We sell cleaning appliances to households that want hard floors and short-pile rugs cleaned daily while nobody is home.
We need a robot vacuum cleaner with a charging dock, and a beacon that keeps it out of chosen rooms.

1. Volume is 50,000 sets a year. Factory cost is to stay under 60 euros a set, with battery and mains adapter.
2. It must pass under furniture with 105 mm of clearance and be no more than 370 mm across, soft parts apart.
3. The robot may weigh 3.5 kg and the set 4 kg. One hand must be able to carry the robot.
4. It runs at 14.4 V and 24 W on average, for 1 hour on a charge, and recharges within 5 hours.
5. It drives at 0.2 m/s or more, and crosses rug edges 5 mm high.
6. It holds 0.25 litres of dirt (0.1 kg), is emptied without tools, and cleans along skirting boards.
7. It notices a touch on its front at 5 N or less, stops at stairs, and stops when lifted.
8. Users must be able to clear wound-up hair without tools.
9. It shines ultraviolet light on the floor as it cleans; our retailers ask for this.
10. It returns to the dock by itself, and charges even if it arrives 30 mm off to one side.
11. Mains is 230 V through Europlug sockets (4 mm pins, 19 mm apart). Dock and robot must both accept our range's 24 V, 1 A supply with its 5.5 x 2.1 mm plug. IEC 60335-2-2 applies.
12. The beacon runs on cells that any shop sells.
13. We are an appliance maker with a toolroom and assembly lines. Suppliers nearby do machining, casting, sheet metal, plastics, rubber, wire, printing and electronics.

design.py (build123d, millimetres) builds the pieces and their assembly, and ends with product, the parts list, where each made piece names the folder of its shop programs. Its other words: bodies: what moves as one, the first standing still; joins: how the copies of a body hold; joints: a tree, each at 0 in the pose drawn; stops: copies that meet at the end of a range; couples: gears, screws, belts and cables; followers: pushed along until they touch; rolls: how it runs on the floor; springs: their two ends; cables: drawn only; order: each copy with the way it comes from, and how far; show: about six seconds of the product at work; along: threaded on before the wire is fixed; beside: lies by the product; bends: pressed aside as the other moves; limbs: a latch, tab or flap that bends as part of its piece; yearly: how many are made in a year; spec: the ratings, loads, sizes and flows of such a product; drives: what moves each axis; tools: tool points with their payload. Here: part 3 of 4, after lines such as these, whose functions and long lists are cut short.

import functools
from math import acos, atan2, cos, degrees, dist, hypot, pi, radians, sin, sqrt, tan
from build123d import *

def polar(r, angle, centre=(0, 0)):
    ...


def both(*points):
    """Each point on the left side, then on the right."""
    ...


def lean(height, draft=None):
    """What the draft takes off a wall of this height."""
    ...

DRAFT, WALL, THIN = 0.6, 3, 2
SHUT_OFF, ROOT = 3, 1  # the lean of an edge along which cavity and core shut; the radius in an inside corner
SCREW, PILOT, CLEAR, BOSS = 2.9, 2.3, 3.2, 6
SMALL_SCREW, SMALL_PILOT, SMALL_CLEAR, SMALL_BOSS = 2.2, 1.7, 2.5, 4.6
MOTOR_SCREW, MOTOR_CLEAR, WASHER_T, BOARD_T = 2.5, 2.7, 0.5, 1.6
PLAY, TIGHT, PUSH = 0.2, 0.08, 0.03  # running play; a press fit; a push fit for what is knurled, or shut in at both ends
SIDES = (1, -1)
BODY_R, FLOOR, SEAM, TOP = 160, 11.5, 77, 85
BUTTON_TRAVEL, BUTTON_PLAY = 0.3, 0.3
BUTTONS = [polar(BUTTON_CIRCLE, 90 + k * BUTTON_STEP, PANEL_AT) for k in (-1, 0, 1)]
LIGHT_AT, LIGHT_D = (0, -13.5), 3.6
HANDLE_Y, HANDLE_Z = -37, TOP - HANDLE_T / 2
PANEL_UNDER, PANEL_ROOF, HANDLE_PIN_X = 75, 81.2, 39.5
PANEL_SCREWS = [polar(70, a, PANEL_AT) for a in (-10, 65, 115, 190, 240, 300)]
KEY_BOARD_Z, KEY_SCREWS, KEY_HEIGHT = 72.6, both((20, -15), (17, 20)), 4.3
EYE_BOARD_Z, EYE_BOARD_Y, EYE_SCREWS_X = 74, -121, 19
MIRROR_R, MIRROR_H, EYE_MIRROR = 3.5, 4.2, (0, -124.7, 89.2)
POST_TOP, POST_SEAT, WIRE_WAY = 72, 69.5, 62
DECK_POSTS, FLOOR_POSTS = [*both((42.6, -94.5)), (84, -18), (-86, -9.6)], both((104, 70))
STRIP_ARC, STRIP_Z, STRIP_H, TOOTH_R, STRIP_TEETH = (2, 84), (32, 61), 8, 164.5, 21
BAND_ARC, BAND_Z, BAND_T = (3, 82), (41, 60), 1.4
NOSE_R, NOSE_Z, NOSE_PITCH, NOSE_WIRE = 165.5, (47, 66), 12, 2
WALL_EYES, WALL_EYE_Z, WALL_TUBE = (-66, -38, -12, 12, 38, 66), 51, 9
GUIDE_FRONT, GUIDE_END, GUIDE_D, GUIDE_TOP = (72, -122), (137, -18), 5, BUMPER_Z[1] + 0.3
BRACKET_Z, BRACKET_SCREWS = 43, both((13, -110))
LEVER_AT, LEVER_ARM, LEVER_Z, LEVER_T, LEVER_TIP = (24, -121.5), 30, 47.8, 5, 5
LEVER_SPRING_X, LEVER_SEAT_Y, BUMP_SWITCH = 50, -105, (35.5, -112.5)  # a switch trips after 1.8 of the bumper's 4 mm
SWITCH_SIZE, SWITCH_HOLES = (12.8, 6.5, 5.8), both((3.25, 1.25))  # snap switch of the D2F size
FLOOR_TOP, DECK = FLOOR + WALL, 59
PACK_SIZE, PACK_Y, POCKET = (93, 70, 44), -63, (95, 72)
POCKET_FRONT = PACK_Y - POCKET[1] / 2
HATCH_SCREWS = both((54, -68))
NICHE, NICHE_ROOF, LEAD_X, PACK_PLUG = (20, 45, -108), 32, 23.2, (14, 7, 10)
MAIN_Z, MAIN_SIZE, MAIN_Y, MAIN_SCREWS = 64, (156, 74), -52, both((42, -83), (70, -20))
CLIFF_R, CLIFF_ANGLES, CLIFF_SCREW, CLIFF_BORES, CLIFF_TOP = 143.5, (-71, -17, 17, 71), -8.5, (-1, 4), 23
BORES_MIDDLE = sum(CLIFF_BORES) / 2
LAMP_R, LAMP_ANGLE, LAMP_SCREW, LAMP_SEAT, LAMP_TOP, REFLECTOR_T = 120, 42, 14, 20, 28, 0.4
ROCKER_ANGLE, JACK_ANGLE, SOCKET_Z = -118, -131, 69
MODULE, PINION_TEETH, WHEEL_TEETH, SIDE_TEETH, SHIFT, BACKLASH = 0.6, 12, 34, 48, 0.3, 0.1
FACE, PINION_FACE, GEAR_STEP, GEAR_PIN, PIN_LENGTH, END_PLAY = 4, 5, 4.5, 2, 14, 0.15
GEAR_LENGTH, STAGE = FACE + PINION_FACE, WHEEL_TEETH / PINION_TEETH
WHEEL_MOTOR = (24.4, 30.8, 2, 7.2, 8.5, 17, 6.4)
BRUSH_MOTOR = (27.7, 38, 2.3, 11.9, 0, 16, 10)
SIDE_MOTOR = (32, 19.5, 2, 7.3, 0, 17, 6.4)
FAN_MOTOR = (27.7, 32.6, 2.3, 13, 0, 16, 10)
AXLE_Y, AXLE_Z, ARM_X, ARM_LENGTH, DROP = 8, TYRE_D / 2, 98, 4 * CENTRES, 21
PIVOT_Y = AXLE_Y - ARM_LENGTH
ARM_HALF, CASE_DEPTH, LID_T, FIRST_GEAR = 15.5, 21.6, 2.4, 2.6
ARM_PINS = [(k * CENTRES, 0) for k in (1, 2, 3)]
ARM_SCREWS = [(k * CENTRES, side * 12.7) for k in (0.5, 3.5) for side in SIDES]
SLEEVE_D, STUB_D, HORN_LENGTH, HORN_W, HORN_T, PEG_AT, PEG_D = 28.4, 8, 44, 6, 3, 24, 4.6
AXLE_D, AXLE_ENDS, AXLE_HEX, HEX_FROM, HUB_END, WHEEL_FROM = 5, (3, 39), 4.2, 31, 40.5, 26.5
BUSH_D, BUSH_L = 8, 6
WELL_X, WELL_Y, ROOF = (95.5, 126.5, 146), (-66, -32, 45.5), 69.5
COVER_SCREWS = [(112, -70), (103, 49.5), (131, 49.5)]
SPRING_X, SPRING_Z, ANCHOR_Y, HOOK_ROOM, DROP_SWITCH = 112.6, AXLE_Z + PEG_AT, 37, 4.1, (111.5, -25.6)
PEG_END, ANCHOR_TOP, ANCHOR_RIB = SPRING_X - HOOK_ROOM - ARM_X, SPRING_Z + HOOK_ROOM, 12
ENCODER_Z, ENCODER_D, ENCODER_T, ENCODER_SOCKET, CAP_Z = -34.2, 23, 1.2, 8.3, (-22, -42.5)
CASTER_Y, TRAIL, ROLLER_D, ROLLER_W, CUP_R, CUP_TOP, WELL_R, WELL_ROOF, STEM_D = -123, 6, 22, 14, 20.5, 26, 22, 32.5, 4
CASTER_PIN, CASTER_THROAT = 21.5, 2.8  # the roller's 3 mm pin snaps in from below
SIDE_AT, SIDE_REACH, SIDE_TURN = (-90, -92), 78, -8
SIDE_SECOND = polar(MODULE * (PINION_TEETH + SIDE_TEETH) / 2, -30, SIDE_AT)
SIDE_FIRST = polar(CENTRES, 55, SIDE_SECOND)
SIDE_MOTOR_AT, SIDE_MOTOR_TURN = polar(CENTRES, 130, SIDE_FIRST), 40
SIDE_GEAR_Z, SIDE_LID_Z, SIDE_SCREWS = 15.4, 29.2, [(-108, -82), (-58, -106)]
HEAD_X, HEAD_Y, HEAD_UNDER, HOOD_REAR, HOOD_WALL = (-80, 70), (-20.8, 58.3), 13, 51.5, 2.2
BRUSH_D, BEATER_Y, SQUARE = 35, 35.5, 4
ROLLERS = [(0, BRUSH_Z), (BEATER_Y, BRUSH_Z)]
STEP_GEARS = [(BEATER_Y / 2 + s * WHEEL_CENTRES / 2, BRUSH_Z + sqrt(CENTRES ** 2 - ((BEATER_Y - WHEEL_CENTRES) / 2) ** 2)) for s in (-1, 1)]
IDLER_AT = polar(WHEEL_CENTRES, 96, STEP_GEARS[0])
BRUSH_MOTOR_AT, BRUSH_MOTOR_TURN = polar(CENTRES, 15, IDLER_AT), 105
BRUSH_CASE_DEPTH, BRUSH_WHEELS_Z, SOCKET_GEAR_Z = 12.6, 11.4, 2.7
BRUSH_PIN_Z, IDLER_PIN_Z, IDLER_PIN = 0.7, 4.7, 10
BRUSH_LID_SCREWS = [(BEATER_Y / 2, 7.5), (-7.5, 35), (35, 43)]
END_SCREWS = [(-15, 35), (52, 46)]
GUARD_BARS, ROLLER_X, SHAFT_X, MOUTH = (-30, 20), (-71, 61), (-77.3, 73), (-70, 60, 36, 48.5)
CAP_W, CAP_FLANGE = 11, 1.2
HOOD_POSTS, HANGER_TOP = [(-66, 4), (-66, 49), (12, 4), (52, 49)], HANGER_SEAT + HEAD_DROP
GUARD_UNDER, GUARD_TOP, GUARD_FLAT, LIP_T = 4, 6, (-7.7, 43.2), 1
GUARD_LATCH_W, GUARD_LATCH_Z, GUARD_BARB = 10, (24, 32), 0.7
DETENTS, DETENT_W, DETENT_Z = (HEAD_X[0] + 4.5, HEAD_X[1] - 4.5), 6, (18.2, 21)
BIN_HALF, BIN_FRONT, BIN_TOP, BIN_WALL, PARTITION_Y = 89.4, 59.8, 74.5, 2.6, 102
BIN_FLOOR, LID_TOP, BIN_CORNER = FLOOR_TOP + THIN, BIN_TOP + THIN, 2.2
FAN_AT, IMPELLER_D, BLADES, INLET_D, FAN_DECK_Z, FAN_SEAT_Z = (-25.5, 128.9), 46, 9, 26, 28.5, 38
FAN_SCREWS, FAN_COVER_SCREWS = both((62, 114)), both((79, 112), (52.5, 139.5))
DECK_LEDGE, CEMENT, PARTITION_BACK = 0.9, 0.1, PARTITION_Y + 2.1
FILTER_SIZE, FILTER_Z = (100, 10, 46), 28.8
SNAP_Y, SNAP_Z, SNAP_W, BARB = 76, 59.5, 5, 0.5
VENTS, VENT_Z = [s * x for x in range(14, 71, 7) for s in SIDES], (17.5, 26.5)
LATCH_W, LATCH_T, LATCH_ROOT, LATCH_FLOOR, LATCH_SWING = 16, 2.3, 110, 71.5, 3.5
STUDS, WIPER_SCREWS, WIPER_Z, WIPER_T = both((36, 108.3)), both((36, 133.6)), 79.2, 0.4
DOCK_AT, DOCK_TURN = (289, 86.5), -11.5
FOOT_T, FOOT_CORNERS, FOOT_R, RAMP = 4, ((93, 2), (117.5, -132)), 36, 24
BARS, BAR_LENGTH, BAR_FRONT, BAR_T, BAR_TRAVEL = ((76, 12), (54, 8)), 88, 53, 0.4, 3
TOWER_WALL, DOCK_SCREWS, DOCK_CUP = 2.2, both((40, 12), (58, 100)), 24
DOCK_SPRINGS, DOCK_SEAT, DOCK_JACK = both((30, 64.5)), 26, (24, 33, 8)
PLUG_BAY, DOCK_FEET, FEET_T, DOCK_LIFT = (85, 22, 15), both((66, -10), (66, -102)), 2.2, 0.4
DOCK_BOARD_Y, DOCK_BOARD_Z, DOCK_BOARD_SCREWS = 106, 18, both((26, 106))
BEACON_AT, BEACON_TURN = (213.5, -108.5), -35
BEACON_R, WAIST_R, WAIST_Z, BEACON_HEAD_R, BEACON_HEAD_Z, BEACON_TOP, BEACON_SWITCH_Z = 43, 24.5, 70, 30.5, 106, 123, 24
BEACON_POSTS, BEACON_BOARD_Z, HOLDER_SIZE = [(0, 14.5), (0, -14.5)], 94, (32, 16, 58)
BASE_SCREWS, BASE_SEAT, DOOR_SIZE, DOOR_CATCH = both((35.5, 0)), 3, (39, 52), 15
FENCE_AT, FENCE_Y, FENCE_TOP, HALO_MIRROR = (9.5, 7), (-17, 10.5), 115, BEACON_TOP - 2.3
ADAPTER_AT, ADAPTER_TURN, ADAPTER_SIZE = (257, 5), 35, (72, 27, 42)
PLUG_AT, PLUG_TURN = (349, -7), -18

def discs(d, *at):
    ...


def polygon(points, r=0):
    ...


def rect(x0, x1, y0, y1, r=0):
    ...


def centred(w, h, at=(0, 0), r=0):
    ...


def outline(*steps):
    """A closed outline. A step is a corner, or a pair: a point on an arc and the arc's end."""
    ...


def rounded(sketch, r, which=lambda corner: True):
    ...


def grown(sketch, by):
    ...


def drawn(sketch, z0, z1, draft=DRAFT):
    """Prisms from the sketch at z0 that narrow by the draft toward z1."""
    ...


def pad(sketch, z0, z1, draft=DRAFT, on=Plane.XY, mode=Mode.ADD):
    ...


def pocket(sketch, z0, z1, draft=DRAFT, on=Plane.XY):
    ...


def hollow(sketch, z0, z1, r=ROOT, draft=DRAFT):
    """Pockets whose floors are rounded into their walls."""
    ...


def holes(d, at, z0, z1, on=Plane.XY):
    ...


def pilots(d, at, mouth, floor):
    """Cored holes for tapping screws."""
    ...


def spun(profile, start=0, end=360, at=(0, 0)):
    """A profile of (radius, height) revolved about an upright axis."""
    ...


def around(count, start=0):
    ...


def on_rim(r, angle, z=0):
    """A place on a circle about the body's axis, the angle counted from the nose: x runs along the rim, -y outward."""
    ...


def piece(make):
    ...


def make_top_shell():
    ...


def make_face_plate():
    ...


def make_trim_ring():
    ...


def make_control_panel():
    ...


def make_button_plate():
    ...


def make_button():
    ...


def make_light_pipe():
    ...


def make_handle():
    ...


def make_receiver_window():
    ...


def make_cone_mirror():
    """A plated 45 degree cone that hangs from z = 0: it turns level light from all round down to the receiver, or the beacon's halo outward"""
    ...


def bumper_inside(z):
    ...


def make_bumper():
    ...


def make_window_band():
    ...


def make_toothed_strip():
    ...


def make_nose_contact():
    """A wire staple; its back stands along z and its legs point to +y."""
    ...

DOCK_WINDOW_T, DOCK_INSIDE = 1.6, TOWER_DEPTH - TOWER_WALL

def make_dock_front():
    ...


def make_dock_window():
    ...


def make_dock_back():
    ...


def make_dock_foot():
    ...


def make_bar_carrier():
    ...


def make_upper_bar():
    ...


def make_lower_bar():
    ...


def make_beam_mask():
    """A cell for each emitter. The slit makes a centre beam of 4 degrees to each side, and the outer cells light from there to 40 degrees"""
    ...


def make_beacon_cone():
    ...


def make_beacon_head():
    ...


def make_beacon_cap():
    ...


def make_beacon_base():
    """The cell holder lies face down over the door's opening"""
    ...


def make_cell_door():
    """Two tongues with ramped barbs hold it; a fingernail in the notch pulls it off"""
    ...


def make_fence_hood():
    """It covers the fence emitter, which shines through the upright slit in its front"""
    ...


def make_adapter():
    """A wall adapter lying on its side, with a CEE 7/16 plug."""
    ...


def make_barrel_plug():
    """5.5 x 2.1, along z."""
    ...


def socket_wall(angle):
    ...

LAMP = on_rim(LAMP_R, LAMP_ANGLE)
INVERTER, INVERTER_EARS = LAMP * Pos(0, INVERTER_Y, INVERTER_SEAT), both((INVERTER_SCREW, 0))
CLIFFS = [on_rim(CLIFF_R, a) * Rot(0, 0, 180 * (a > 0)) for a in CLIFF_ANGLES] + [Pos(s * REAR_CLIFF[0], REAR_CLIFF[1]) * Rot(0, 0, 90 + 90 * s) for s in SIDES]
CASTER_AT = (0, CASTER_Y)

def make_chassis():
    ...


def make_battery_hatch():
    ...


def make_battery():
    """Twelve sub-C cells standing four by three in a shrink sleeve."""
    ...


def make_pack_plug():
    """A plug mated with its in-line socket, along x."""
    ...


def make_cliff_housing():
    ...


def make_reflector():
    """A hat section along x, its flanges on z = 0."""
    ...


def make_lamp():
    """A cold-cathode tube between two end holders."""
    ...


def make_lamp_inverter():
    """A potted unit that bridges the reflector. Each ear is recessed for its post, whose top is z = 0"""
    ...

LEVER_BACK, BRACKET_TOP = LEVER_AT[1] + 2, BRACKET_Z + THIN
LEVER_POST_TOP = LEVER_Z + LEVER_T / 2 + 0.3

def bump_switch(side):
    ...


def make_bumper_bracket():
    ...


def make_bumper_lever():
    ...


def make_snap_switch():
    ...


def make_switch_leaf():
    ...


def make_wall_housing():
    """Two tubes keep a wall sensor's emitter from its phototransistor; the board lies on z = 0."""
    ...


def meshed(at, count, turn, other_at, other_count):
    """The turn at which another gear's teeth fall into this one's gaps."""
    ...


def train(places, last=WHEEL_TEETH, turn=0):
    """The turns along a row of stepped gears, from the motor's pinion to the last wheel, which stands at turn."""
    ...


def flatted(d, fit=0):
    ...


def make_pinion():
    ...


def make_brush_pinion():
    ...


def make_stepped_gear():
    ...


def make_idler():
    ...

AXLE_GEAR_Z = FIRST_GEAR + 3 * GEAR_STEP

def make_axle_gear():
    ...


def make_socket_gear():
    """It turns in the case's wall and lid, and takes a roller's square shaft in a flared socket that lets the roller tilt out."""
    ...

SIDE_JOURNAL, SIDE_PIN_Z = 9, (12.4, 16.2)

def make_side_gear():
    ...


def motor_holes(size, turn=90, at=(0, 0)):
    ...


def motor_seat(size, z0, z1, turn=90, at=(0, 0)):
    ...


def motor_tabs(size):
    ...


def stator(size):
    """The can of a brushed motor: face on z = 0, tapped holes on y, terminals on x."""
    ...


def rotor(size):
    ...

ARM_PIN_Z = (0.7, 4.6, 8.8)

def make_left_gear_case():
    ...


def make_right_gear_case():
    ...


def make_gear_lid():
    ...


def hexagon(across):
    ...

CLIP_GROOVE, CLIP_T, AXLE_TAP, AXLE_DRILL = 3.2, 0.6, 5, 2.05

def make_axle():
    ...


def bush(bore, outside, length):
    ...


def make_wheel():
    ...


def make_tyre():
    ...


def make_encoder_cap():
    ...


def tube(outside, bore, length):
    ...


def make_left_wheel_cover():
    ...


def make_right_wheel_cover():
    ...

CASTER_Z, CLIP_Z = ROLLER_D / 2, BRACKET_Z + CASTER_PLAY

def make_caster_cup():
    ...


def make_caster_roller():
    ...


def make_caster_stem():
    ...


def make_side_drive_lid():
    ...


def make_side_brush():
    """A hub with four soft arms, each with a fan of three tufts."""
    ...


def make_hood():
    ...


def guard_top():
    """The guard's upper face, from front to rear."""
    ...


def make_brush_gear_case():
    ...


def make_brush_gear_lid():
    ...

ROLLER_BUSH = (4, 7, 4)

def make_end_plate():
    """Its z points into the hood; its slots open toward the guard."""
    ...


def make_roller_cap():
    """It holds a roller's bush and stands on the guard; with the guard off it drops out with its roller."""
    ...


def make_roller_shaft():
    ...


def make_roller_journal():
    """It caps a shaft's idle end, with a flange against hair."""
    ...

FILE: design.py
def between_bars(gap):
    ends = [ROLLER_X[0], *[x + s * gap for x in GUARD_BARS for s in (-1, 1)], ROLLER_X[1]]
    return list(zip(ends[::2], ends[1::2]))


@piece
def make_bristle_sleeve():
    """A tufted sleeve with four helical rows."""
    x0, x1 = ROLLER_X
    places = [a + 2.5 + k * (b - a - 5) / (n - 1) for a, b in between_bars(2) for n in [round((b - a) / 5.5)] for k in range(n)]
    with BuildPart() as p:
        pad(discs(14), x0, x1, 0)
        add([turn * Rot(0, 0, 1.2 * z) * Solid.make_cylinder(1.9, BRUSH_D / 2 - 6.1, Plane((6, 0, z), z_dir=(1, 0, 0))) for turn in around(4) for z in places])
        pocket(centred(SQUARE - PUSH, SQUARE - PUSH), x0, x1, 0)
    return p.part


@piece
def make_beater():
    r = BRUSH_D / 2
    with BuildPart() as p:
        pad(discs(10.5), *ROLLER_X, 0)
        for a, b in between_bars(2.5):
            pad([turn * polygon([(4, -1.3), (r - 0.6, -0.75), (r, -0.45), (r, 0.45), (r - 0.6, 0.75), (4, 1.3)]) for turn in around(4)], a, b, 0)
        pocket(centred(SQUARE, SQUARE), *ROLLER_X, 0)
    return p.part


GUARD_EDGE, LATCH_FACE, DETENT_FACE = HEAD_UNDER - 1.4, HEAD_Y[1] - HOOD_WALL - 0.4, HEAD_Y[0] + HOOD_WALL + 0.6


@piece
def make_guard():
    (x0, x1), (y0, y1), (a, b) = HEAD_X, HEAD_Y, GUARD_FLAT
    with BuildPart() as p:
        pad(polygon([*guard_top(), (y1 - 0.1, GUARD_EDGE), (b + 0.6, GUARD_UNDER), (a - 0.6, GUARD_UNDER), (y0, GUARD_EDGE)]), x0 - THIN, x1, 0, Plane.YZ)
        pocket([rect(u - 0.6, v + 0.6, y0 + 3.4, y1 - 5.5, 1) for u, v in between_bars(1.8)], 0, HEAD_UNDER, 0)
        # Thumb latches: a finger presses each in through its window, from the bin's bay
        (z0, z1), face = GUARD_LATCH_Z, LATCH_FACE
        pad([centred(GUARD_LATCH_W + 2, 1.7, (x, face - 0.85)) for x in GUARD_BARS], GUARD_EDGE - 0.2, z1 + 1)
        tip = y1 - HOOD_WALL - 0.15 + GUARD_BARB
        for x in GUARD_BARS:
            pad(polygon([(face - 0.6, z0 + 0.15), (tip, z0 + 0.15), (tip, z0 + 1.4), (face - 0.6, z1)]), x - GUARD_LATCH_W / 2, x + GUARD_LATCH_W / 2, 0, Plane.YZ)
        # Detents, ramped both ways
        (z0, z1), face = DETENT_Z, DETENT_FACE
        pad([centred(DETENT_W + 1, 1.3, (x, face + 0.65)) for x in DETENTS], GUARD_EDGE - 0.2, z1 + 0.5)
        tip = face - 0.45 - BARB
        for x in DETENTS:
            pad(polygon([(face + 0.4, z0 - 0.7), (tip, z0 + 0.65), (tip, z0 + 1.1), (face + 0.4, z1 + 0.2)]), x - DETENT_W / 2, x + DETENT_W / 2, 0, Plane.YZ)
    return p.part


LIP_Z = (0.4, HEAD_UNDER + 7)


@piece
def make_pickup_lip():
    with BuildPart() as p:
        pad(rect(*ROLLER_X, *LIP_Z, 0.5), 0, LIP_T, 0)
    return p.part


# ---------------------------------------------------------------- bin and fan

def bin_plan(inset=0, front=BIN_FRONT, rear=200):
    return discs(2 * (BODY_R - inset)) & rect(inset - BIN_HALF, BIN_HALF - inset, front + inset, rear)


def bin_inside(z):
    return BIN_WALL + lean(BIN_TOP - z)


def bin_ports(side):
    x0, x1, z0, z1 = MOUTH
    if side < 0:
        return [Plane.XZ.location * drawn(rect(x0, x1, z0, z1, 2), 1 - BIN_FRONT, -BIN_FRONT - BIN_WALL - 0.6, 0)[0]]
    rim = lambda x: sqrt(BODY_R ** 2 - x ** 2)
    return [Plane.XZ.location * drawn(rect(x - 2, x + 2, *VENT_Z), -rim(x) - 1.5, 6 - rim(x), 1)[0] for x in VENTS]


def snap_windows():
    return [Plane.YZ.location * drawn(centred(SNAP_W + 0.8, 2.2, (SNAP_Y, SNAP_Z)), s * (BIN_HALF + 1), s * (BIN_HALF - BIN_WALL - 0.6), 0)[0] for s in SIDES]


def latch_notch():
    return drawn(centred(LATCH_W + 6.3, 20, (0, BODY_R)), BIN_TOP + 1, LATCH_FLOOR - THIN - PLAY, SHUT_OFF)[0]


def fan_room(inset=0):
    """The plan of the fan's chamber at its deck, so far inside the walls."""
    wall = bin_inside(FAN_DECK_Z) + inset
    return rounded(bin_plan(wall, PARTITION_BACK - lean(FAN_DECK_Z - BIN_FLOOR) + inset - wall), BIN_CORNER - 0.5)


@piece
def make_bin():
    w, d, h = FILTER_SIZE
    front = PARTITION_Y - d - 0.4
    half, taper = BIN_HALF - BIN_WALL, lean(BIN_TOP - BIN_FLOOR)
    with BuildPart() as p:
        pad(bin_plan(), BIN_TOP, FLOOR_TOP)
        # The dirt's room and the fan's, with the partition between them
        hollow(rect(-half, half, BIN_FRONT + BIN_WALL, PARTITION_Y - 0.5 + taper, BIN_CORNER), BIN_TOP, BIN_FLOOR, BIN_WALL / 2)
        pocket(rounded(bin_plan(BIN_WALL, PARTITION_BACK - taper - BIN_WALL), BIN_CORNER), BIN_TOP, FAN_DECK_Z)
        pocket(rect(4 - w / 2, w / 2 - 4, front, PARTITION_Y + 3), BIN_TOP, FILTER_Z + 4)
        for s in SIDES:
            x = w / 2 - 0.2
            rail = [(x + 2.5, PARTITION_Y + 1), (x, PARTITION_Y + 1), (x, front + 0.2), (x - 4, front + 0.2), (x - 4, front - 2.3), (x + 2.5, front - 2.3)]
            pad(polygon([(s * u, v) for u, v in rail]), BIN_FLOOR, BIN_TOP - 3)
        pad(rect(-w / 2 - 1, w / 2 + 1, front + 3, front + 4.8), BIN_FLOOR, FILTER_Z)
        # The deck is cemented on a ledge all round. Under it the impeller blows to both sides, between partition and rear wall.
        hollow(fan_room(DECK_LEDGE), FAN_DECK_Z, BIN_FLOOR, 0.9)
        pad(discs(5, FAN_AT), BIN_FLOOR, BIN_FLOOR + 0.5, 0)  # keeps the impeller on its flat
        pad(discs(SMALL_BOSS, *FAN_SCREWS), BIN_FLOOR, FAN_DECK_Z)
        pilots(SMALL_PILOT, FAN_SCREWS, FAN_DECK_Z, BIN_FLOOR)
        pad(discs(SMALL_BOSS + 1, *FAN_COVER_SCREWS), BIN_FLOOR, BIN_TOP - 2.5)
        pilots(SMALL_PILOT, FAN_COVER_SCREWS, BIN_TOP - 2.5, BIN_TOP - 18)
        add([latch_notch(), *bin_ports(1), *bin_ports(-1), *snap_windows()], mode=Mode.SUBTRACT)
    return p.part


@piece
def make_bin_lid():
    x, y0, y1 = BIN_HALF - BIN_WALL - PLAY, BIN_FRONT + BIN_WALL + PLAY, PARTITION_Y - 0.1
    lip = rounded(rect(-x, x, y0, y1) - centred(FILTER_SIZE[0] + 7, 2 * FILTER_SIZE[1] + 8, (0, y1)), 2.2)
    with BuildPart() as p:
        pad(rect(-BIN_HALF, BIN_HALF, BIN_FRONT, PARTITION_Y + 0.6), BIN_TOP, LID_TOP, 0)
        chamfer(p.edges().group_by(Axis.Z)[-1].sort_by(Axis.Y)[0], 1.2)
        pad(lip, BIN_TOP, BIN_TOP - 3, 0)
        pocket(grown(lip, -1.6), BIN_TOP - 3, BIN_TOP, 0)
        pad(centred(24, 8, (0, BIN_FRONT), 3), BIN_TOP, LID_TOP, 0)  # thumb tab
        # Two springy tongues; their barbs are ramped both ways
        face, tip = x - lean(BIN_TOP - 3 - SNAP_Z), BIN_HALF - bin_inside(SNAP_Z) + BARB
        pad([centred(1.58, SNAP_W + 3, (s * (x - 0.8), SNAP_Y)) for s in SIDES], BIN_TOP - 3, SNAP_Z - 2)
        barb = [(face - 0.5, SNAP_Z - 1.2), (face, SNAP_Z - 1.2), (tip, SNAP_Z), (tip, SNAP_Z + 0.5), (face, SNAP_Z + 1.2), (face - 0.5, SNAP_Z + 1.2)]
        pad([polygon([(s * u, v) for u, v in barb]) for s in SIDES], -SNAP_Y - SNAP_W / 2, SNAP_W / 2 - SNAP_Y, 0, Plane.XZ)
    return p.part


STUD_PROFILE = [(0, -5), (1.2, -5), (1.5, -4.7), (1.5, 0), (3, 0), (3, 0.9), (2.6, 1.2), (0, 1.2)]
STUD_Z = LID_TOP - 1


def latch_trough(wall=0):
    """It opens to the rear, where cavity and core shut along its leaning sides."""
    half = LATCH_W / 2 + 0.8 + wall
    return drawn(rect(-half, half, LATCH_ROOT - 4 - wall, 2 * BODY_R), LID_TOP, LATCH_FLOOR - wall, SHUT_OFF)[0]


@piece
def make_fan_cover():
    plan = bin_plan(0, PARTITION_Y + 0.8)
    with BuildPart() as p:
        pad(plan, BIN_TOP, LID_TOP, 0)
        add(latch_trough(THIN) & drawn(plan, BIN_TOP, LATCH_FLOOR - WALL)[0])
        add(latch_trough(), mode=Mode.SUBTRACT)
        pad(discs(SMALL_BOSS, (0, LATCH_ROOT)), LATCH_FLOOR - THIN, LATCH_FLOOR - 8)
        pilots(SMALL_PILOT, [(0, LATCH_ROOT)], LATCH_FLOOR, LATCH_FLOOR - 8)
        pad(discs(8, *FAN_COVER_SCREWS), BIN_TOP, BIN_TOP - 2.5, 0)
        holes(4.8, FAN_COVER_SCREWS, LID_TOP, BIN_TOP - 0.6)
        holes(SMALL_CLEAR, FAN_COVER_SCREWS, LID_TOP, BIN_TOP - 3)
        pad(discs(6.5, *STUDS), BIN_TOP, BIN_TOP - 2, 0)
        holes(6.2, STUDS, LID_TOP, STUD_Z)
        holes(3 - PUSH, STUDS, LID_TOP, BIN_TOP - 3)
    return p.part


@piece
def make_contact_stud():
    with BuildPart() as p:
        add(spun(STUD_PROFILE))
    return p.part


LATCH_BEND = LATCH_ROOT + 8


@piece
def make_bin_latch():
    """A leaf whose barb catches behind the top's rim; a thumb presses its tip down."""
    z, t, top, catch = LATCH_FLOOR, LATCH_T, SEAM - 0.3, sqrt((BODY_R - 2.4) ** 2 - (LATCH_W / 2) ** 2) - 0.6
    side = [(LATCH_ROOT - 3.4, z), (LATCH_BEND - 3, z), (LATCH_BEND + 14, top - t), (BODY_R + 4, top - t), (BODY_R + 4, top), (catch, top), (catch - 0.1, top + 1.6), (catch - 1, top + 1.6),
            (catch - 5, top), (LATCH_BEND + 14, top), (LATCH_BEND - 3, z + t), (LATCH_ROOT - 3.4, z + t)]
    with BuildPart() as p:
        pad(polygon(side), -LATCH_W / 2, LATCH_W / 2, 0, Plane.YZ)
        holes(SMALL_CLEAR, [(0, LATCH_ROOT)], z, top)
    return p.part


def fan_inlet():
    return drawn(discs(INLET_D, FAN_AT), FAN_DECK_Z, FAN_SEAT_Z - THIN, SHUT_OFF)[0]


@piece
def make_fan_deck():
    top = FAN_DECK_Z + THIN
    legs = lambda r0, r1: [Pos(*FAN_AT) * turn * rect(r0, r1, -2, 2) for turn in around(4, 45)]
    with BuildPart() as p:
        pad(fan_room(CEMENT) - discs(SMALL_BOSS + 1 + 2 * (CEMENT - lean(FAN_DECK_Z - BIN_FLOOR)), *FAN_COVER_SCREWS), FAN_DECK_Z, top, 0)
        pad(legs(4, INLET_D / 2 + 2.6), top, FAN_SEAT_Z)
        add(fan_inlet(), mode=Mode.SUBTRACT)
        pad(discs(INLET_D - 4, FAN_AT), FAN_SEAT_Z - THIN, FAN_SEAT_Z, 0)
        motor_seat(FAN_MOTOR, FAN_SEAT_Z - THIN, FAN_SEAT_Z, 0, FAN_AT)
        holes(SMALL_CLEAR, FAN_SCREWS, FAN_DECK_Z, top)
    return p.part


@piece
def make_impeller():
    r, z, top = IMPELLER_D / 2, BIN_FLOOR + 0.8, FAN_DECK_Z - 0.6
    tip = FAN_SEAT_Z - FAN_MOTOR[3]
    blade = outline(polar(10, 0), (polar(16.5, -24), polar(r - 0.2, -44)), polar(r - 0.2, -39.5), (polar(16.5, -18.5), polar(10, 9)))
    with BuildPart() as p:
        pad(discs(IMPELLER_D), z, z + 1.4, 0)
        pad([turn * blade for turn in around(BLADES)], z + 1.4, top, 1)
        pad(discs(5.8), z + 1.4, tip + PINION_FACE, 1)
        pocket(flatted(FAN_MOTOR[2], -TIGHT), tip + PINION_FACE, z, 0)
        pocket(discs(2.8), z, tip, 1)
    return p.part


@piece
def make_filter():
    """Pleated paper in a frame."""
    w, d, h = FILTER_SIZE
    pleats = 23
    ridge = [((w - 6) * (k / (2 * pleats) - 0.5), (d / 2 - 1) * (-1) ** k) for k in range(2 * pleats + 1)]
    with BuildPart() as p:
        pad(centred(w, h, (0, h / 2)) - centred(w - 8, h - 8, (0, h / 2)), -d / 2, d / 2, 0, Plane.XZ)
        pad(polygon([(x, y - 0.7) for x, y in ridge] + [(x, y + 0.7) for x, y in ridge[::-1]]), 3, h - 3, 0)
    return p.part


GASKET_T, GASKET_W = 2, 4

@piece
def make_gasket():
    """It closes the gap to the floating hood, but leaves it 0.2 to slide."""
    x0, x1, z0, z1 = MOUTH
    with BuildPart() as p:
        pad(rect(x0 - GASKET_W, x1 + GASKET_W, z0 - GASKET_W, z1 + GASKET_W, GASKET_W) - rect(x0, x1, z0, z1, 2), 0, GASKET_T, 0)
    return p.part


FLAP_T, FLAP = 0.5, (MOUTH[0] - 2, MOUTH[1] + 2, MOUTH[2] - 2, MOUTH[3] + 10)


@piece
def make_flap():
    """Its upper edge is bonded inside the bin's front. The fan draws it open at about 70 Pa, and it shuts the mouth when the fan stops."""
    with BuildPart() as p:
        pad(rect(*FLAP, 1), 0, FLAP_T, 0)
    return p.part


# The long leg is formed 5 degrees steeper than it sits: 2.2 mm of travel and 1.8 N on its stud
WIPER_W, WIPER_BEND, WIPER_LEGS, WIPER_FREE = 5, 1, ((6.5, 0), (22, -6.5), (3, 30)), 5


def wiper_path():
    points, heading = [(-3, 0)], 0
    for length, turn in WIPER_LEGS:
        heading += turn
        points.append(polar(length, heading, points[-1]))
    return points


@piece
def make_wiper():
    """A contact leaf along x; the root's upper face is z = 0."""
    with BuildSketch() as side:
        with BuildLine():
            FilletPolyline(*[(x, y - WIPER_T / 2) for x, y in wiper_path()], radius=WIPER_BEND + WIPER_T / 2)
        trace(line_width=WIPER_T)
    with BuildPart() as p:
        pad(side.sketch, -WIPER_W / 2, WIPER_W / 2, 0, Plane.XZ)
        holes(SMALL_CLEAR, [(0, 0)], -1, 1)
    return p.part


# ---------------------------------------------------------------- boards

def board(shape, screws, d, thickness=BOARD_T):
    with BuildPart() as p:
        pad(shape, 0, thickness, 0)
        holes(d, screws, 0, thickness)
    return p.part


def chamfered(w, d, at, front, rear):
    x, y0, y1 = w / 2, at[1] - d / 2, at[1] + d / 2
    return [(-x, y0 + front), (front - x, y0), (x - front, y0), (x, y0 + front), (x, y1 - rear), (x - rear, y1), (rear - x, y1), (-x, y1 - rear)]


MAIN_OUTLINE = chamfered(*MAIN_SIZE, (0, MAIN_Y), 8, 1)
KEY_OUTLINE = chamfered(86, 46, (0, 2), 14, 24)
EYE_OUTLINE = chamfered(45, 16, (0, 0), 2, 2)
CLIFF_OUTLINE = chamfered(24, 9, (0, 0), 1, 1)
DOCK_OUTLINE = chamfered(62, 32, (0, DOCK_BOARD_Y), 2, 2)
BEACON_BOARD_D, ENCODER_BORE, TAB_HOLE = 44, 4, 2.2
PEG_HOLE, PEG_BACK = 3, 4.6  # for the peg of a Micro-Fit 3.0 socket
PH_PITCH, SH_PITCH = 2, 1  # JST PH and SH

# Sockets: the middle of the mouth on the board's edge, and the way that it faces
MAIN_FRONT, MAIN_REAR, MAIN_SIDE = MAIN_Y - MAIN_SIZE[1] / 2, MAIN_Y + MAIN_SIZE[1] / 2, MAIN_SIZE[0] / 2
MAIN_SOCKETS = {
    **{name: (x, MAIN_FRONT, -90) for name, x in (("battery", 0), ("receiver", 11), ("nose", -11.4), ("lamp", 63.5), ("side motor", -63.5))},
    **{(name, s): (s * x, MAIN_FRONT, -90) for s in SIDES for name, x in (("bump", 19), ("inner wall", 26.1), ("middle wall", 34.1), ("inner cliff", 53))},
    **{(name, s): (s * MAIN_SIDE, y, 90 - 90 * s) for s in SIDES for name, y in (("outer cliff", -73), ("wheel", -58), ("outer wall", -43.5), ("drop", -33), ("rear cliff", -27.2))},
    **{name: (x, MAIN_REAR, 90) for name, x in (("rocker", -58), ("jack", -47), ("keys", 0), ("fan", 18), ("brush motor", 50))}}
KEY_SOCKET, EYE_SOCKET, CLIFF_SOCKET = (0, 25, 90), (0, 8, 90), (12, 0, 0)
DOCK_SOCKETS = [(x, DOCK_BOARD_Y - 16, -90) for x in (-14, 14)]


@piece
def make_main_board():
    pegs = [polar(-PEG_BACK, facing, (x, y)) for x, y, facing in (MAIN_SOCKETS["battery"], MAIN_SOCKETS["rocker"])]
    return board(polygon(MAIN_OUTLINE) - discs(PEG_HOLE, *pegs), MAIN_SCREWS, CLEAR)


@piece
def make_key_board():
    return board(polygon(KEY_OUTLINE), KEY_SCREWS, SMALL_CLEAR)


@piece
def make_receiver_board():
    return board(polygon(EYE_OUTLINE), both((EYE_SCREWS_X, 0)), SMALL_CLEAR)


@piece
def make_cliff_board():
    return board(polygon(CLIFF_OUTLINE), [(CLIFF_SCREW, 0)], SMALL_CLEAR, ENCODER_T)


@piece
def make_wall_board():
    """The same board as a cliff sensor's."""
    return board(polygon(CLIFF_OUTLINE), [(CLIFF_SCREW, 0)], SMALL_CLEAR, ENCODER_T)


@piece
def make_encoder_board():
    with BuildPart() as p:
        pad(discs(ENCODER_D), 0, ENCODER_T, 0)
        holes(ENCODER_BORE, [(0, 0)], 0, ENCODER_T)
        holes(TAB_HOLE, motor_tabs(WHEEL_MOTOR), 0, ENCODER_T)
    return p.part


@piece
def make_dock_board():
    return board(polygon(DOCK_OUTLINE), DOCK_BOARD_SCREWS, CLEAR)


@piece
def make_beacon_board():
    return board(discs(BEACON_BOARD_D), BEACON_POSTS, CLEAR)


# ---------------------------------------------------------------- standard parts

def pan_screw(d, length, head, height, point):
    with BuildPart() as p:
        add(spun([(0, -length), (d / 2 - point[0], -length), (d / 2, point[1] - length), (d / 2, 0), (head / 2, 0), (head / 2, height * 0.55), (head * 0.32, height), (0, height)]))
        pocket([centred(head * 0.5, d * 0.22), centred(d * 0.22, head * 0.5)], height, height * 0.35, 0)
    return p.part


@functools.cache
def tapping_screw(d, length):
    return pan_screw(d, length, 1.9 * d, 0.83 * d, (0.4 * d, 0.8 * d))


def dowel(d, length):
    with BuildPart() as p:
        pad(discs(d), 0, length, 0)
        chamfer(p.edges().filter_by(GeomType.CIRCLE), d / 10)
    return p.part


def e_clip():
    with BuildPart() as p:
        pad(discs(7) - discs(CLIP_GROOVE) - rect(0, 5, -1.35, 1.35), 0, CLIP_T, 0)
    return p.part


def key_body():
    """A 6 x 6 tactile switch."""
    with BuildPart() as p:
        pad(centred(6, 6), 0, 3.5, 0)
        holes(3.6, [(0, 0)], 3.5, 2.5 - BUTTON_TRAVEL)
    return p.part


def rocker_switch():
    with BuildPart() as p:
        pad(centred(19, 12.7), 0, -11, 0)
        pad([centred(0.8, 4.8, (s * 3.5, 0)) for s in SIDES], -11, -17.1, 0)
        pad(centred(21, 15, r=1), 0, 2, 0)
        pad(polygon([(-8.3, 2), (8.3, 2), (8.3, 5.1), (0, 3.1), (-8.3, 3.1)]), -5, 5, 0, Plane.XZ)
        pad([polygon([(s * 9.4, -7), (s * 10.1, -THIN - 0.05), (s * 9.4, -THIN - 0.05)]) for s in SIDES], -3, 3, 0, Plane.XZ)
    return p.part


def jack():
    with BuildPart() as p:
        add(spun([(0, -13), (3.25, -13), (3.25, -8), (4, -8), (4, 0), (5, 0), (5, 2), (2.8, 2), (2.8, -7), (1, -7), (1, 1), (0, 1)]))
    return p.part


def rubber_foot():
    with BuildPart() as p:
        add(spun([(0, 0), (4, 0), (3.35, -FEET_T), (0, -FEET_T)]))
    return p.part


def jack_nut():
    with BuildPart() as p:
        pad(hexagon(10) - discs(8), 0, 2, 0)
    return p.part


def cell():
    """AA, R6."""
    with BuildPart() as p:
        add(spun([(0, 0), (6.75, 0), (7.15, 0.5), (7.15, 48.6), (6.75, 49.1), (2.55, 49.1), (2.55, 50.3), (0, 50.3)]))
    return p.part


CELL_X, CELL_Z = 7.6, 4


def cell_holder():
    w, d, h = HOLDER_SIZE
    with BuildPart() as p:
        pad(centred(w, d), 0, h, 0)
        holes(14.9, both((CELL_X, 0)), CELL_Z, CELL_Z + 50.3)
        pocket([centred(13.7, d, (x, -d / 2)) for x, y in both((CELL_X, 0))], CELL_Z, CELL_Z + 50.3, 0)
    return p.part


def slide_switch():
    with BuildPart() as p:
        pad(centred(7.7, 4.7), 0, -7, 0)
        pad(centred(2, 2, (1.5, 0)), 0, 3.5, 0)
    return p.part


# ---------------------------------------------------------------- places

FLIP = Rot(180, 0, 0)
HANDS = {1: "left", -1: "right"}


def up(at, z, turn=0):
    return Pos(*at, z) * Rot(0, 0, turn)


def down(at, z, turn=0):
    return up(at, z, turn) * FLIP


def across(x, y, z, side=1):
    """A frame whose z runs to one side and whose x runs to the rear."""
    return Plane((x, y, z), x_dir=(0, 1, 0), z_dir=(side, 0, 0)).location


def rearward(x, y, z):
    return Plane((x, y, z), x_dir=(1, 0, 0), z_dir=(0, 1, 0)).location


def point(place, x=0, y=0, z=0):
    return [round(v, 3) for v in (place * Pos(x, y, z)).position]


def way(place, x=0, y=0, z=0):
    return [round(v, 4) for v in (place * Pos(x, y, z)).position - place.position]


ARMS = {s: across(s * ARM_X, PIVOT_Y, AXLE_Z, s) for s in SIDES}
AXLE_AT = (ARM_LENGTH, 0)
ARM_TURNS = train([(0, 0), *ARM_PINS, AXLE_AT])
SIDE_TURNS = train([SIDE_MOTOR_AT, SIDE_FIRST, SIDE_SECOND, SIDE_AT], SIDE_TEETH, SIDE_TURN)
SIDE_MOTOR_Z = SIDE_LID_Z + THIN
HEAD, HEAD_END = across(HEAD_X[1], 0, 0), across(HEAD_X[0], 0, 0)
FRONT_TURN = train([STEP_GEARS[0], ROLLERS[0]])[0]
REAR_TURN = meshed(STEP_GEARS[0], WHEEL_TEETH, FRONT_TURN, STEP_GEARS[1], WHEEL_TEETH)
IDLER_TURN = meshed(STEP_GEARS[0], WHEEL_TEETH, FRONT_TURN, IDLER_AT, WHEEL_TEETH)
BRUSH_MOTOR_PHASE = meshed(IDLER_AT, WHEEL_TEETH, IDLER_TURN, BRUSH_MOTOR_AT, PINION_TEETH)
ROLLER_TURNS = (0, meshed(STEP_GEARS[1], PINION_TEETH, REAR_TURN, ROLLERS[1], WHEEL_TEETH))
ROLLER_PLACES = [across(0, *at) * Rot(0, 0, turn) for at, turn in zip(ROLLERS, ROLLER_TURNS)]
PACK_LEAD = Pos((NICHE[0] + NICHE[1]) / 2, (NICHE[2] + POCKET_FRONT) / 2, FLOOR_TOP)
DOCK = up(DOCK_AT, DOCK_LIFT, DOCK_TURN)
TOWER = DOCK * Plane.XZ.location
DOCK_SOCKET = TOWER * Pos(*DOCK_JACK) * Pos(lean(DOCK_JACK[2] + THIN), 0, 0) * Rot(0, DRAFT, 0) * across(0, 0, 0)
BEACON = up(BEACON_AT, 0, BEACON_TURN)
ADAPTER = up(ADAPTER_AT, DOCK_LIFT + FOOT_T, ADAPTER_TURN)
PLUG = up(PLUG_AT, DOCK_LIFT + FOOT_T + 4.2, PLUG_TURN) * Rot(0, 90, 0)
ROCKER, JACK = (socket_wall(a) * Pos(0, 0, SOCKET_Z) * Plane.XZ.location for a in (ROCKER_ANGLE, JACK_ANGLE))
SNAP_SWITCHES = [Pos(s * DROP_SWITCH[0], DROP_SWITCH[1], ROOF + SWITCH_SIZE[2] / 2) * Rot(0, 90 - 90 * s, 0) for s in SIDES] + [bump_switch(s) for s in SIDES]
WALL_SENSORS = [on_rim(bumper_inside(WALL_EYE_Z + 6) - WALL_TUBE - 0.05, a, WALL_EYE_Z - BORES_MIDDLE) * Plane((0, 0, 0), x_dir=(0, 0, 1), z_dir=(0, 1, 0)).location for a in WALL_EYES]
FAN_PLACE = down(FAN_AT, FAN_SEAT_Z, 90)
BIN_FACE = Pos(0, BIN_FRONT, BIN_TOP) * Rot(DRAFT, 0, 0) * Pos(0, 0, -BIN_TOP) * Plane.XZ.location
HOLDER = BEACON * Pos(0, HOLDER_SIZE[2] / 2, THIN + HOLDER_SIZE[1] / 2) * Plane.XZ.location
STEPPED_GEARS = ([ARMS[s] * up(at, FIRST_GEAR + k * GEAR_STEP, ARM_TURNS[k + 1]) for s in SIDES for k, at in enumerate(ARM_PINS)]
                 + [down(at, SIDE_GEAR_Z - 0.5 + GEAR_LENGTH + k * GEAR_STEP, turn) for at, k, turn in ((SIDE_FIRST, 1, SIDE_TURNS[1]), (SIDE_SECOND, 0, SIDE_TURNS[2]))]
                 + [HEAD * down(at, BRUSH_WHEELS_Z, turn) for at, turn in zip(STEP_GEARS, (FRONT_TURN, REAR_TURN))])

# Springs: wire, outside diameter, active coils, free and fitted length
SPRING_FROM, SPRING_TO = PIVOT_Y + PEG_D / 2, ANCHOR_Y - PEG_D / 2
WHEEL_SPRING = (0.9, 7.5, 52, 59, SPRING_TO - SPRING_FROM)  # drawn between its pegs; the hooks reach round them, and the free length is taken inside the hooks
WHEEL_SPRING_TENSION = 3  # N, wound in
LEVER_SPRING = (0.35, 5.4, 10, 19.5, LEVER_SEAT_Y - LEVER_BACK)
DOCK_SPRING = (0.4, 6, 7, 19, DOCK_INSIDE - THIN - DOCK_SEAT)


def coil(size):
    wire, outside, coils, free, fitted = size
    return tube(outside, outside - 2 * wire, fitted)


def make_wheel_spring():
    return coil(WHEEL_SPRING)


def make_lever_spring():
    return coil(LEVER_SPRING)


def make_dock_spring():
    return coil(DOCK_SPRING)


def switch_screw(place, side):
    return Pos(*point(place, *SWITCH_HOLES[1], side * SWITCH_SIZE[2] / 2))


# Screws and washers by size and by what they hold
FASTENERS = {
    "Screw 2.9x9.5": {
        "dock board": [TOWER * up(at, DOCK_BOARD_Z + BOARD_T + 1.5) for at in DOCK_BOARD_SCREWS],
        "beacon board": [BEACON * up(at, BEACON_BOARD_Z + BOARD_T + hood) for at, hood in zip(BEACON_POSTS, (0, 1.5))],
        "beacon head": [BEACON * down(at, WAIST_Z - THIN) for at in BEACON_POSTS],
        "top": [down(at, POST_SEAT) for at in DECK_POSTS + FLOOR_POSTS],
        "covers": [up(at, AXLE_Z + WALL) for at in both(*COVER_SCREWS)],
        "bracket": [up(at, BRACKET_TOP) for at in BRACKET_SCREWS],
        "hatch": [down(at, FLOOR) for at in HATCH_SCREWS]},
    "Screw 2.9x13": {
        "dock": [TOWER * down(at, DOCK_CUP - THIN + WALL * (k > 1)) for k, at in enumerate(DOCK_SCREWS)]},
    "Screw 2.2x4.5": {
        "wipers": [down(at, WIPER_Z - WIPER_T) for at in WIPER_SCREWS]},
    "Screw 2.2x6.5": {
        "levers": [up(at, LEVER_POST_TOP + WASHER_T) for at in both(LEVER_AT)],
        "bumper": [up(at, GUIDE_TOP + WASHER_T) for at in both(GUIDE_FRONT, GUIDE_END)],
        "panel": [down(at, PANEL_UNDER) for at in PANEL_SCREWS],
        "key board": [down(at, KEY_BOARD_Z) for at in KEY_SCREWS],
        "receiver board": [down(at, EYE_BOARD_Z) for at in both((EYE_SCREWS_X, EYE_BOARD_Y))],
        "main board": [up(at, MAIN_Z + BOARD_T + WASHER_T) for at in MAIN_SCREWS],
        "side lid": [up(at, SIDE_MOTOR_Z) for at in SIDE_SCREWS],
        "reflector": [LAMP * up((0, s * LAMP_SCREW), LAMP_SEAT + REFLECTOR_T) for s in SIDES],
        "brush lid": [HEAD * up(at, BRUSH_CASE_DEPTH + THIN) for at in BRUSH_LID_SCREWS],
        "brush case": [HEAD * up(at, THIN) for at in END_SCREWS],
        "end plate": [HEAD_END * down(at, -THIN) for at in END_SCREWS],
        "hangers": [up(at, HANGER_TOP + WASHER_T) for at in HOOD_POSTS],
        **{f"wall {n}": [at * up((CLIFF_SCREW, 0), ENCODER_T)] for n, at in enumerate(WALL_SENSORS, 1)},
        **{f"{HANDS[s]} peg": [across(s * (ARM_X + PEG_END - WASHER_T), PIVOT_Y, SPRING_Z, -s)] for s in SIDES},
        "fan deck": [up(at, FAN_DECK_Z + THIN) for at in FAN_SCREWS],
        "fan cover": [up(at, BIN_TOP - 0.6) for at in FAN_COVER_SCREWS],
        "inverter": [INVERTER * up(at, THIN) for at in INVERTER_EARS]},
    "Screw 2.2x9.5": {
        "latch": [up((0, LATCH_ROOT), LATCH_FLOOR + LATCH_T)],
        **{f"{HANDS[s]} gear lid": [ARMS[s] * up(at, CASE_DEPTH + LID_T) for at in ARM_SCREWS] for s in SIDES},
        **{f"{HANDS[s]} anchor": [up((s * SPRING_X, ANCHOR_Y), ANCHOR_TOP + WASHER_T)] for s in SIDES},
        "beacon base": [BEACON * down(at, BASE_SEAT) for at in BASE_SCREWS],
        "cliff": [at * up((CLIFF_SCREW, 0), CLIFF_TOP + ENCODER_T) for at in CLIFFS]},
    "Screw 1.9x13": {
        **{f"{HANDS[s]} drop switch": [switch_screw(at, s)] for s, at in zip(SIDES, SNAP_SWITCHES)},
        "bump switches": [switch_screw(at, s) for s, at in zip(SIDES, SNAP_SWITCHES[2:])]},
    "Screw M2.5x5": {
        **{f"{HANDS[s]} motor": [ARMS[s] * up(at, THIN) for at in motor_holes(WHEEL_MOTOR)] for s in SIDES},
        **{f"{HANDS[s]} wheel": [ARMS[s] * up(AXLE_AT, HUB_END)] for s in SIDES},
        "side motor": [down(at, SIDE_LID_Z) for at in motor_holes(SIDE_MOTOR, SIDE_MOTOR_TURN, SIDE_MOTOR_AT)],
        "brush motor": [HEAD * up(at, THIN) for at in motor_holes(BRUSH_MOTOR, BRUSH_MOTOR_TURN, BRUSH_MOTOR_AT)],
        "fan motor": [down(at, FAN_SEAT_Z - THIN) for at in motor_holes(FAN_MOTOR, 0, FAN_AT)]},
    "Washer": {
        "lever washers": [up(at, LEVER_POST_TOP) for at in both(LEVER_AT)],
        "board washers": [up(at, MAIN_Z + BOARD_T) for at in MAIN_SCREWS],
        **{f"{HANDS[s]} anchor washer": [up((s * SPRING_X, ANCHOR_Y), ANCHOR_TOP)] for s in SIDES},
        **{f"{HANDS[s]} peg washer": [across(s * (ARM_X + PEG_END), PIVOT_Y, SPRING_Z, -s)] for s in SIDES}},
    "Wide washer": {
        "bumper washers": [up(at, GUIDE_TOP) for at in both(GUIDE_FRONT, GUIDE_END)],
        "hanger washers": [up(at, HANGER_TOP) for at in HOOD_POSTS]}}


def all_of(name, shape):
    return [at * shape for places in FASTENERS[name].values() for at in places]


def each(places, shape):
    return [at * shape for at in places]


if __name__ == "__main__":
    assembly = Compound(children=[
        Location() * make_chassis(),  # Chassis-1
        Location() * make_top_shell(),  # Top shell-1
        Location() * make_face_plate(),  # Face plate-1
        Location() * make_trim_ring(),  # Trim ring-1
        Location() * make_control_panel(),  # Control panel-1
        Location() * make_button_plate(),  # Button plate-1
        *each([up(at, 0) for at in BUTTONS], make_button()),  # Button
        *each([up(at, KEY_BOARD_Z + BOARD_T) for at in BUTTONS], key_body()),  # Key switch
        *each([up(at, KEY_BOARD_Z + BOARD_T + 2.5) for at in BUTTONS], dowel(3.5, KEY_HEIGHT - 2.5)),  # Key plunger
        up(LIGHT_AT, 0) * make_light_pipe(),  # Light pipe-1
        Pos(0, 0, KEY_BOARD_Z) * make_key_board(),  # Key board-1
        Location() * make_handle(),  # Handle-1
        *each([across(s * HANDLE_PIN_X, HANDLE_Y, HANDLE_Z, s) for s in SIDES], dowel(3, 24)),  # Handle pin
        Location() * make_receiver_window(),  # Receiver window-1
        *each([Pos(*EYE_MIRROR), BEACON * Pos(0, 0, HALO_MIRROR)], make_cone_mirror()),  # Cone mirror
        Pos(0, EYE_BOARD_Y, EYE_BOARD_Z) * make_receiver_board(),  # Receiver board-1
        *each([up(at, WIPER_Z, -90) for at in WIPER_SCREWS], make_wiper()),  # Fan contact

        Location() * make_bumper(),  # Bumper-1
        *each([Rot(0, 0, s * sum(BAND_ARC) / 2) for s in SIDES], make_window_band()),  # Window band
        *each([up((0, 0), z, s * sum(STRIP_ARC) / 2) for z in STRIP_Z for s in SIDES], make_toothed_strip()),  # Toothed strip
        *each([Pos(0, NOSE_WIRE / 2 - NOSE_R, z) for z in NOSE_Z], make_nose_contact()),  # Nose contact
        *each(WALL_SENSORS, make_wall_housing()),  # Wall housing
        *each(WALL_SENSORS, make_wall_board()),  # Wall board
        Location() * make_bumper_bracket(),  # Bumper bracket-1
        *each([Pos(s * LEVER_AT[0], LEVER_AT[1], LEVER_Z) * Rot(0, 90 - 90 * s, 0) for s in SIDES], make_bumper_lever()),  # Bumper lever
        *each([rearward(s * LEVER_SPRING_X, LEVER_BACK, LEVER_Z) for s in SIDES], make_lever_spring()),  # Lever spring
        *each(SNAP_SWITCHES, make_snap_switch()),  # Snap switch
        *each(SNAP_SWITCHES, make_switch_leaf()),  # Switch leaf

        ARMS[1] * make_left_gear_case(),  # Left gear case-1
        ARMS[-1] * make_right_gear_case(),  # Right gear case-1
        *each(ARMS.values(), make_gear_lid()),  # Gear lid
        *each(ARMS.values(), stator(WHEEL_MOTOR)),  # Wheel motor
        *each([arm * Rot(0, 0, ARM_TURNS[0]) for arm in ARMS.values()], rotor(WHEEL_MOTOR)),  # Wheel rotor
        *each([*[arm * up((0, 0), WHEEL_MOTOR[3] - PINION_FACE, ARM_TURNS[0]) for arm in ARMS.values()], down(SIDE_MOTOR_AT, SIDE_MOTOR_Z - SIDE_MOTOR[3] + PINION_FACE, SIDE_TURNS[0])], make_pinion()),  # Pinion
        *each(STEPPED_GEARS, make_stepped_gear()),  # Stepped gear
        *each([arm * up(at, z) for arm in ARMS.values() for at, z in zip(ARM_PINS, ARM_PIN_Z)], dowel(GEAR_PIN, PIN_LENGTH)),  # Arm pin
        *each([arm * up(AXLE_AT, AXLE_GEAR_Z) for arm in ARMS.values()], make_axle_gear()),  # Axle gear
        *each([arm * up(AXLE_AT, 0) for arm in ARMS.values()], make_axle()),  # Axle
        *each([arm * up(AXLE_AT, z) for arm in ARMS.values() for z in (AXLE_ENDS[0] - END_PLAY, CASE_DEPTH)], bush(AXLE_D, BUSH_D, BUSH_L)),  # Axle bush
        *each([arm * up(AXLE_AT, WHEEL_FROM) for arm in ARMS.values()], make_wheel()),  # Wheel
        *each([arm * up(AXLE_AT, WHEEL_FROM) for arm in ARMS.values()], make_tyre()),  # Tyre
        *each([arm * down((0, 0), ENCODER_Z + ENCODER_T) for arm in ARMS.values()], make_encoder_board()),  # Encoder board
        *each([arm * Pos(0, 0, -WHEEL_MOTOR[1] - WHEEL_MOTOR[4]) for arm in ARMS.values()], tube(12, WHEEL_MOTOR[2] - PUSH, 3)),  # Encoder magnet
        *each(ARMS.values(), make_encoder_cap()),  # Encoder cap
        Location() * make_left_wheel_cover(),  # Left wheel cover-1
        Location() * make_right_wheel_cover(),  # Right wheel cover-1
        *each([rearward(s * SPRING_X, SPRING_FROM, SPRING_Z) for s in SIDES], make_wheel_spring()),  # Wheel spring

        up(CASTER_AT, 0) * make_caster_cup(),  # Caster cup-1
        up(CASTER_AT, 0) * make_caster_stem(),  # Caster stem-1
        up(CASTER_AT, CLIP_Z) * e_clip(),  # Clip-1
        across(0, CASTER_Y + TRAIL, CASTER_Z) * make_caster_roller(),  # Caster roller-1
        across(-CASTER_PIN / 2, CASTER_Y + TRAIL, CASTER_Z) * dowel(3, CASTER_PIN),  # Caster pin-1

        Location() * make_side_drive_lid(),  # Side drive lid-1
        down(SIDE_MOTOR_AT, SIDE_MOTOR_Z, SIDE_MOTOR_TURN + 90) * stator(SIDE_MOTOR),  # Side motor-1
        down(SIDE_MOTOR_AT, SIDE_MOTOR_Z, SIDE_TURNS[0]) * rotor(SIDE_MOTOR),  # Side rotor-1
        *each([up(at, z) for at, z in zip((SIDE_SECOND, SIDE_FIRST), SIDE_PIN_Z)], dowel(GEAR_PIN, PIN_LENGTH)),  # Side pin
        up(SIDE_AT, 0, SIDE_TURN) * make_side_gear(),  # Side gear-1
        up(SIDE_AT, 0, SIDE_TURN) * make_side_brush(),  # Side brush-1

        Location() * make_hood(),  # Hood-1
        HEAD * make_brush_gear_case(),  # Brush gear case-1
        HEAD * make_brush_gear_lid(),  # Brush gear lid-1
        HEAD_END * make_end_plate(),  # End plate-1
        *each([HEAD_END * up(at, 0) for at in ROLLERS], make_roller_cap()),  # Roller cap
        *each([HEAD_END * up(at, CAP_FLANGE - ROLLER_BUSH[2]) for at in ROLLERS], bush(*ROLLER_BUSH)),  # Roller bush
        HEAD * up(BRUSH_MOTOR_AT, 0, BRUSH_MOTOR_TURN - 90) * stator(BRUSH_MOTOR),  # Brush motor-1
        HEAD * up(BRUSH_MOTOR_AT, 0, BRUSH_MOTOR_PHASE) * rotor(BRUSH_MOTOR),  # Brush rotor-1
        HEAD * up(BRUSH_MOTOR_AT, BRUSH_MOTOR[3] - PINION_FACE, BRUSH_MOTOR_PHASE) * make_brush_pinion(),  # Brush pinion-1
        HEAD * down(IDLER_AT, BRUSH_WHEELS_Z, IDLER_TURN) * make_idler(),  # Idler-1
        *each([HEAD * up(at, BRUSH_PIN_Z) for at in STEP_GEARS], dowel(GEAR_PIN, PIN_LENGTH)),  # Brush pin
        HEAD * up(IDLER_AT, IDLER_PIN_Z) * dowel(GEAR_PIN, IDLER_PIN),  # Idler pin-1
        *each([HEAD * up(at, 0, turn) for at, turn in zip(ROLLERS, ROLLER_TURNS)], make_socket_gear()),  # Socket gear
        *each(ROLLER_PLACES, make_roller_shaft()),  # Roller shaft
        *each(ROLLER_PLACES, make_roller_journal()),  # Roller journal
        ROLLER_PLACES[0] * make_bristle_sleeve(),  # Bristle sleeve-1
        ROLLER_PLACES[1] * make_beater(),  # Beater-1
        Location() * make_guard(),  # Guard-1
        Plane.XZ.location * Pos(0, 0, -HEAD_Y[1] - LIP_T) * make_pickup_lip(),  # Pickup lip-1

        Location() * make_bin(),  # Bin-1
        Location() * make_bin_lid(),  # Bin lid-1
        Location() * make_fan_cover(),  # Fan cover-1
        Location() * make_bin_latch(),  # Bin latch-1
        *each([up(at, STUD_Z) for at in STUDS], make_contact_stud()),  # Contact stud
        Location() * make_fan_deck(),  # Fan deck-1
        FAN_PLACE * stator(FAN_MOTOR),  # Fan motor-1
        down(FAN_AT, FAN_SEAT_Z) * rotor(FAN_MOTOR),  # Fan rotor-1
        up(FAN_AT, 0) * make_impeller(),  # Impeller-1
        Pos(0, PARTITION_Y - 0.4 - FILTER_SIZE[1] / 2 + 0.1, FILTER_Z) * make_filter(),  # Filter-1
        BIN_FACE * make_gasket(),  # Gasket-1
        BIN_FACE * Pos(0, 0, -BIN_WALL - FLAP_T) * make_flap(),  # Flap-1

        Pos(0, 0, MAIN_Z) * make_main_board(),  # Main board-1
        Pos(0, PACK_Y, FLOOR_TOP) * make_battery(),  # Battery-1
        PACK_LEAD * make_pack_plug(),  # Pack plug-1
        Location() * make_battery_hatch(),  # Battery hatch-1
        *each(CLIFFS, make_cliff_housing()),  # Cliff housing
        *each([at * Pos(0, 0, CLIFF_TOP) for at in CLIFFS], make_cliff_board()),  # Cliff board
        LAMP * Pos(0, 0, FLOOR_TOP) * make_lamp(),  # Lamp-1
        LAMP * Pos(0, 0, LAMP_SEAT) * make_reflector(),  # Reflector-1
        INVERTER * make_lamp_inverter(),  # Lamp inverter-1
        ROCKER * rocker_switch(),  # Rocker switch-1
        *each([JACK, DOCK_SOCKET], jack()),  # Jack
        *each([at * Pos(0, 0, -THIN - 2) for at in (JACK, DOCK_SOCKET)], jack_nut()),  # Jack nut

        DOCK * make_dock_foot(),  # Dock foot-1
        *each([DOCK * up(at, FEET_T - DOCK_LIFT) for at in DOCK_FEET], rubber_foot()),  # Rubber foot
        TOWER * make_dock_front(),  # Dock front-1
        TOWER * make_dock_back(),  # Dock back-1
        TOWER * make_dock_window(),  # Dock window-1
        TOWER * make_bar_carrier(),  # Bar carrier-1

        TOWER * Pos(0, BARS[0][0], BAR_FRONT) * FLIP * make_upper_bar(),  # Upper bar-1
        TOWER * Pos(0, BARS[1][0], BAR_FRONT) * FLIP * make_lower_bar(),  # Lower bar-1
        *each([TOWER * up(at, DOCK_SEAT) for at in DOCK_SPRINGS], make_dock_spring()),  # Dock spring
        TOWER * Pos(0, 0, DOCK_BOARD_Z) * make_dock_board(),  # Dock board-1
        TOWER * make_beam_mask(),  # Beam mask-1
        ADAPTER * make_adapter(),  # Adapter-1
        PLUG * make_barrel_plug(),  # Barrel plug-1

        BEACON * make_beacon_base(),  # Beacon base-1
        BEACON * make_beacon_cone(),  # Beacon cone-1
        BEACON * make_beacon_head(),  # Beacon head-1
        BEACON * make_beacon_cap(),  # Beacon cap-1
        BEACON * Pos(0, 0, BEACON_BOARD_Z) * make_beacon_board(),  # Beacon board-1
        BEACON * make_fence_hood(),  # Fence hood-1
        BEACON * make_cell_door(),  # Cell door-1
        HOLDER * cell_holder(),  # Cell holder-1
        *each([HOLDER * up((CELL_X, 0), CELL_Z), HOLDER * down((-CELL_X, 0), CELL_Z + 50.3)], cell()),  # Cell
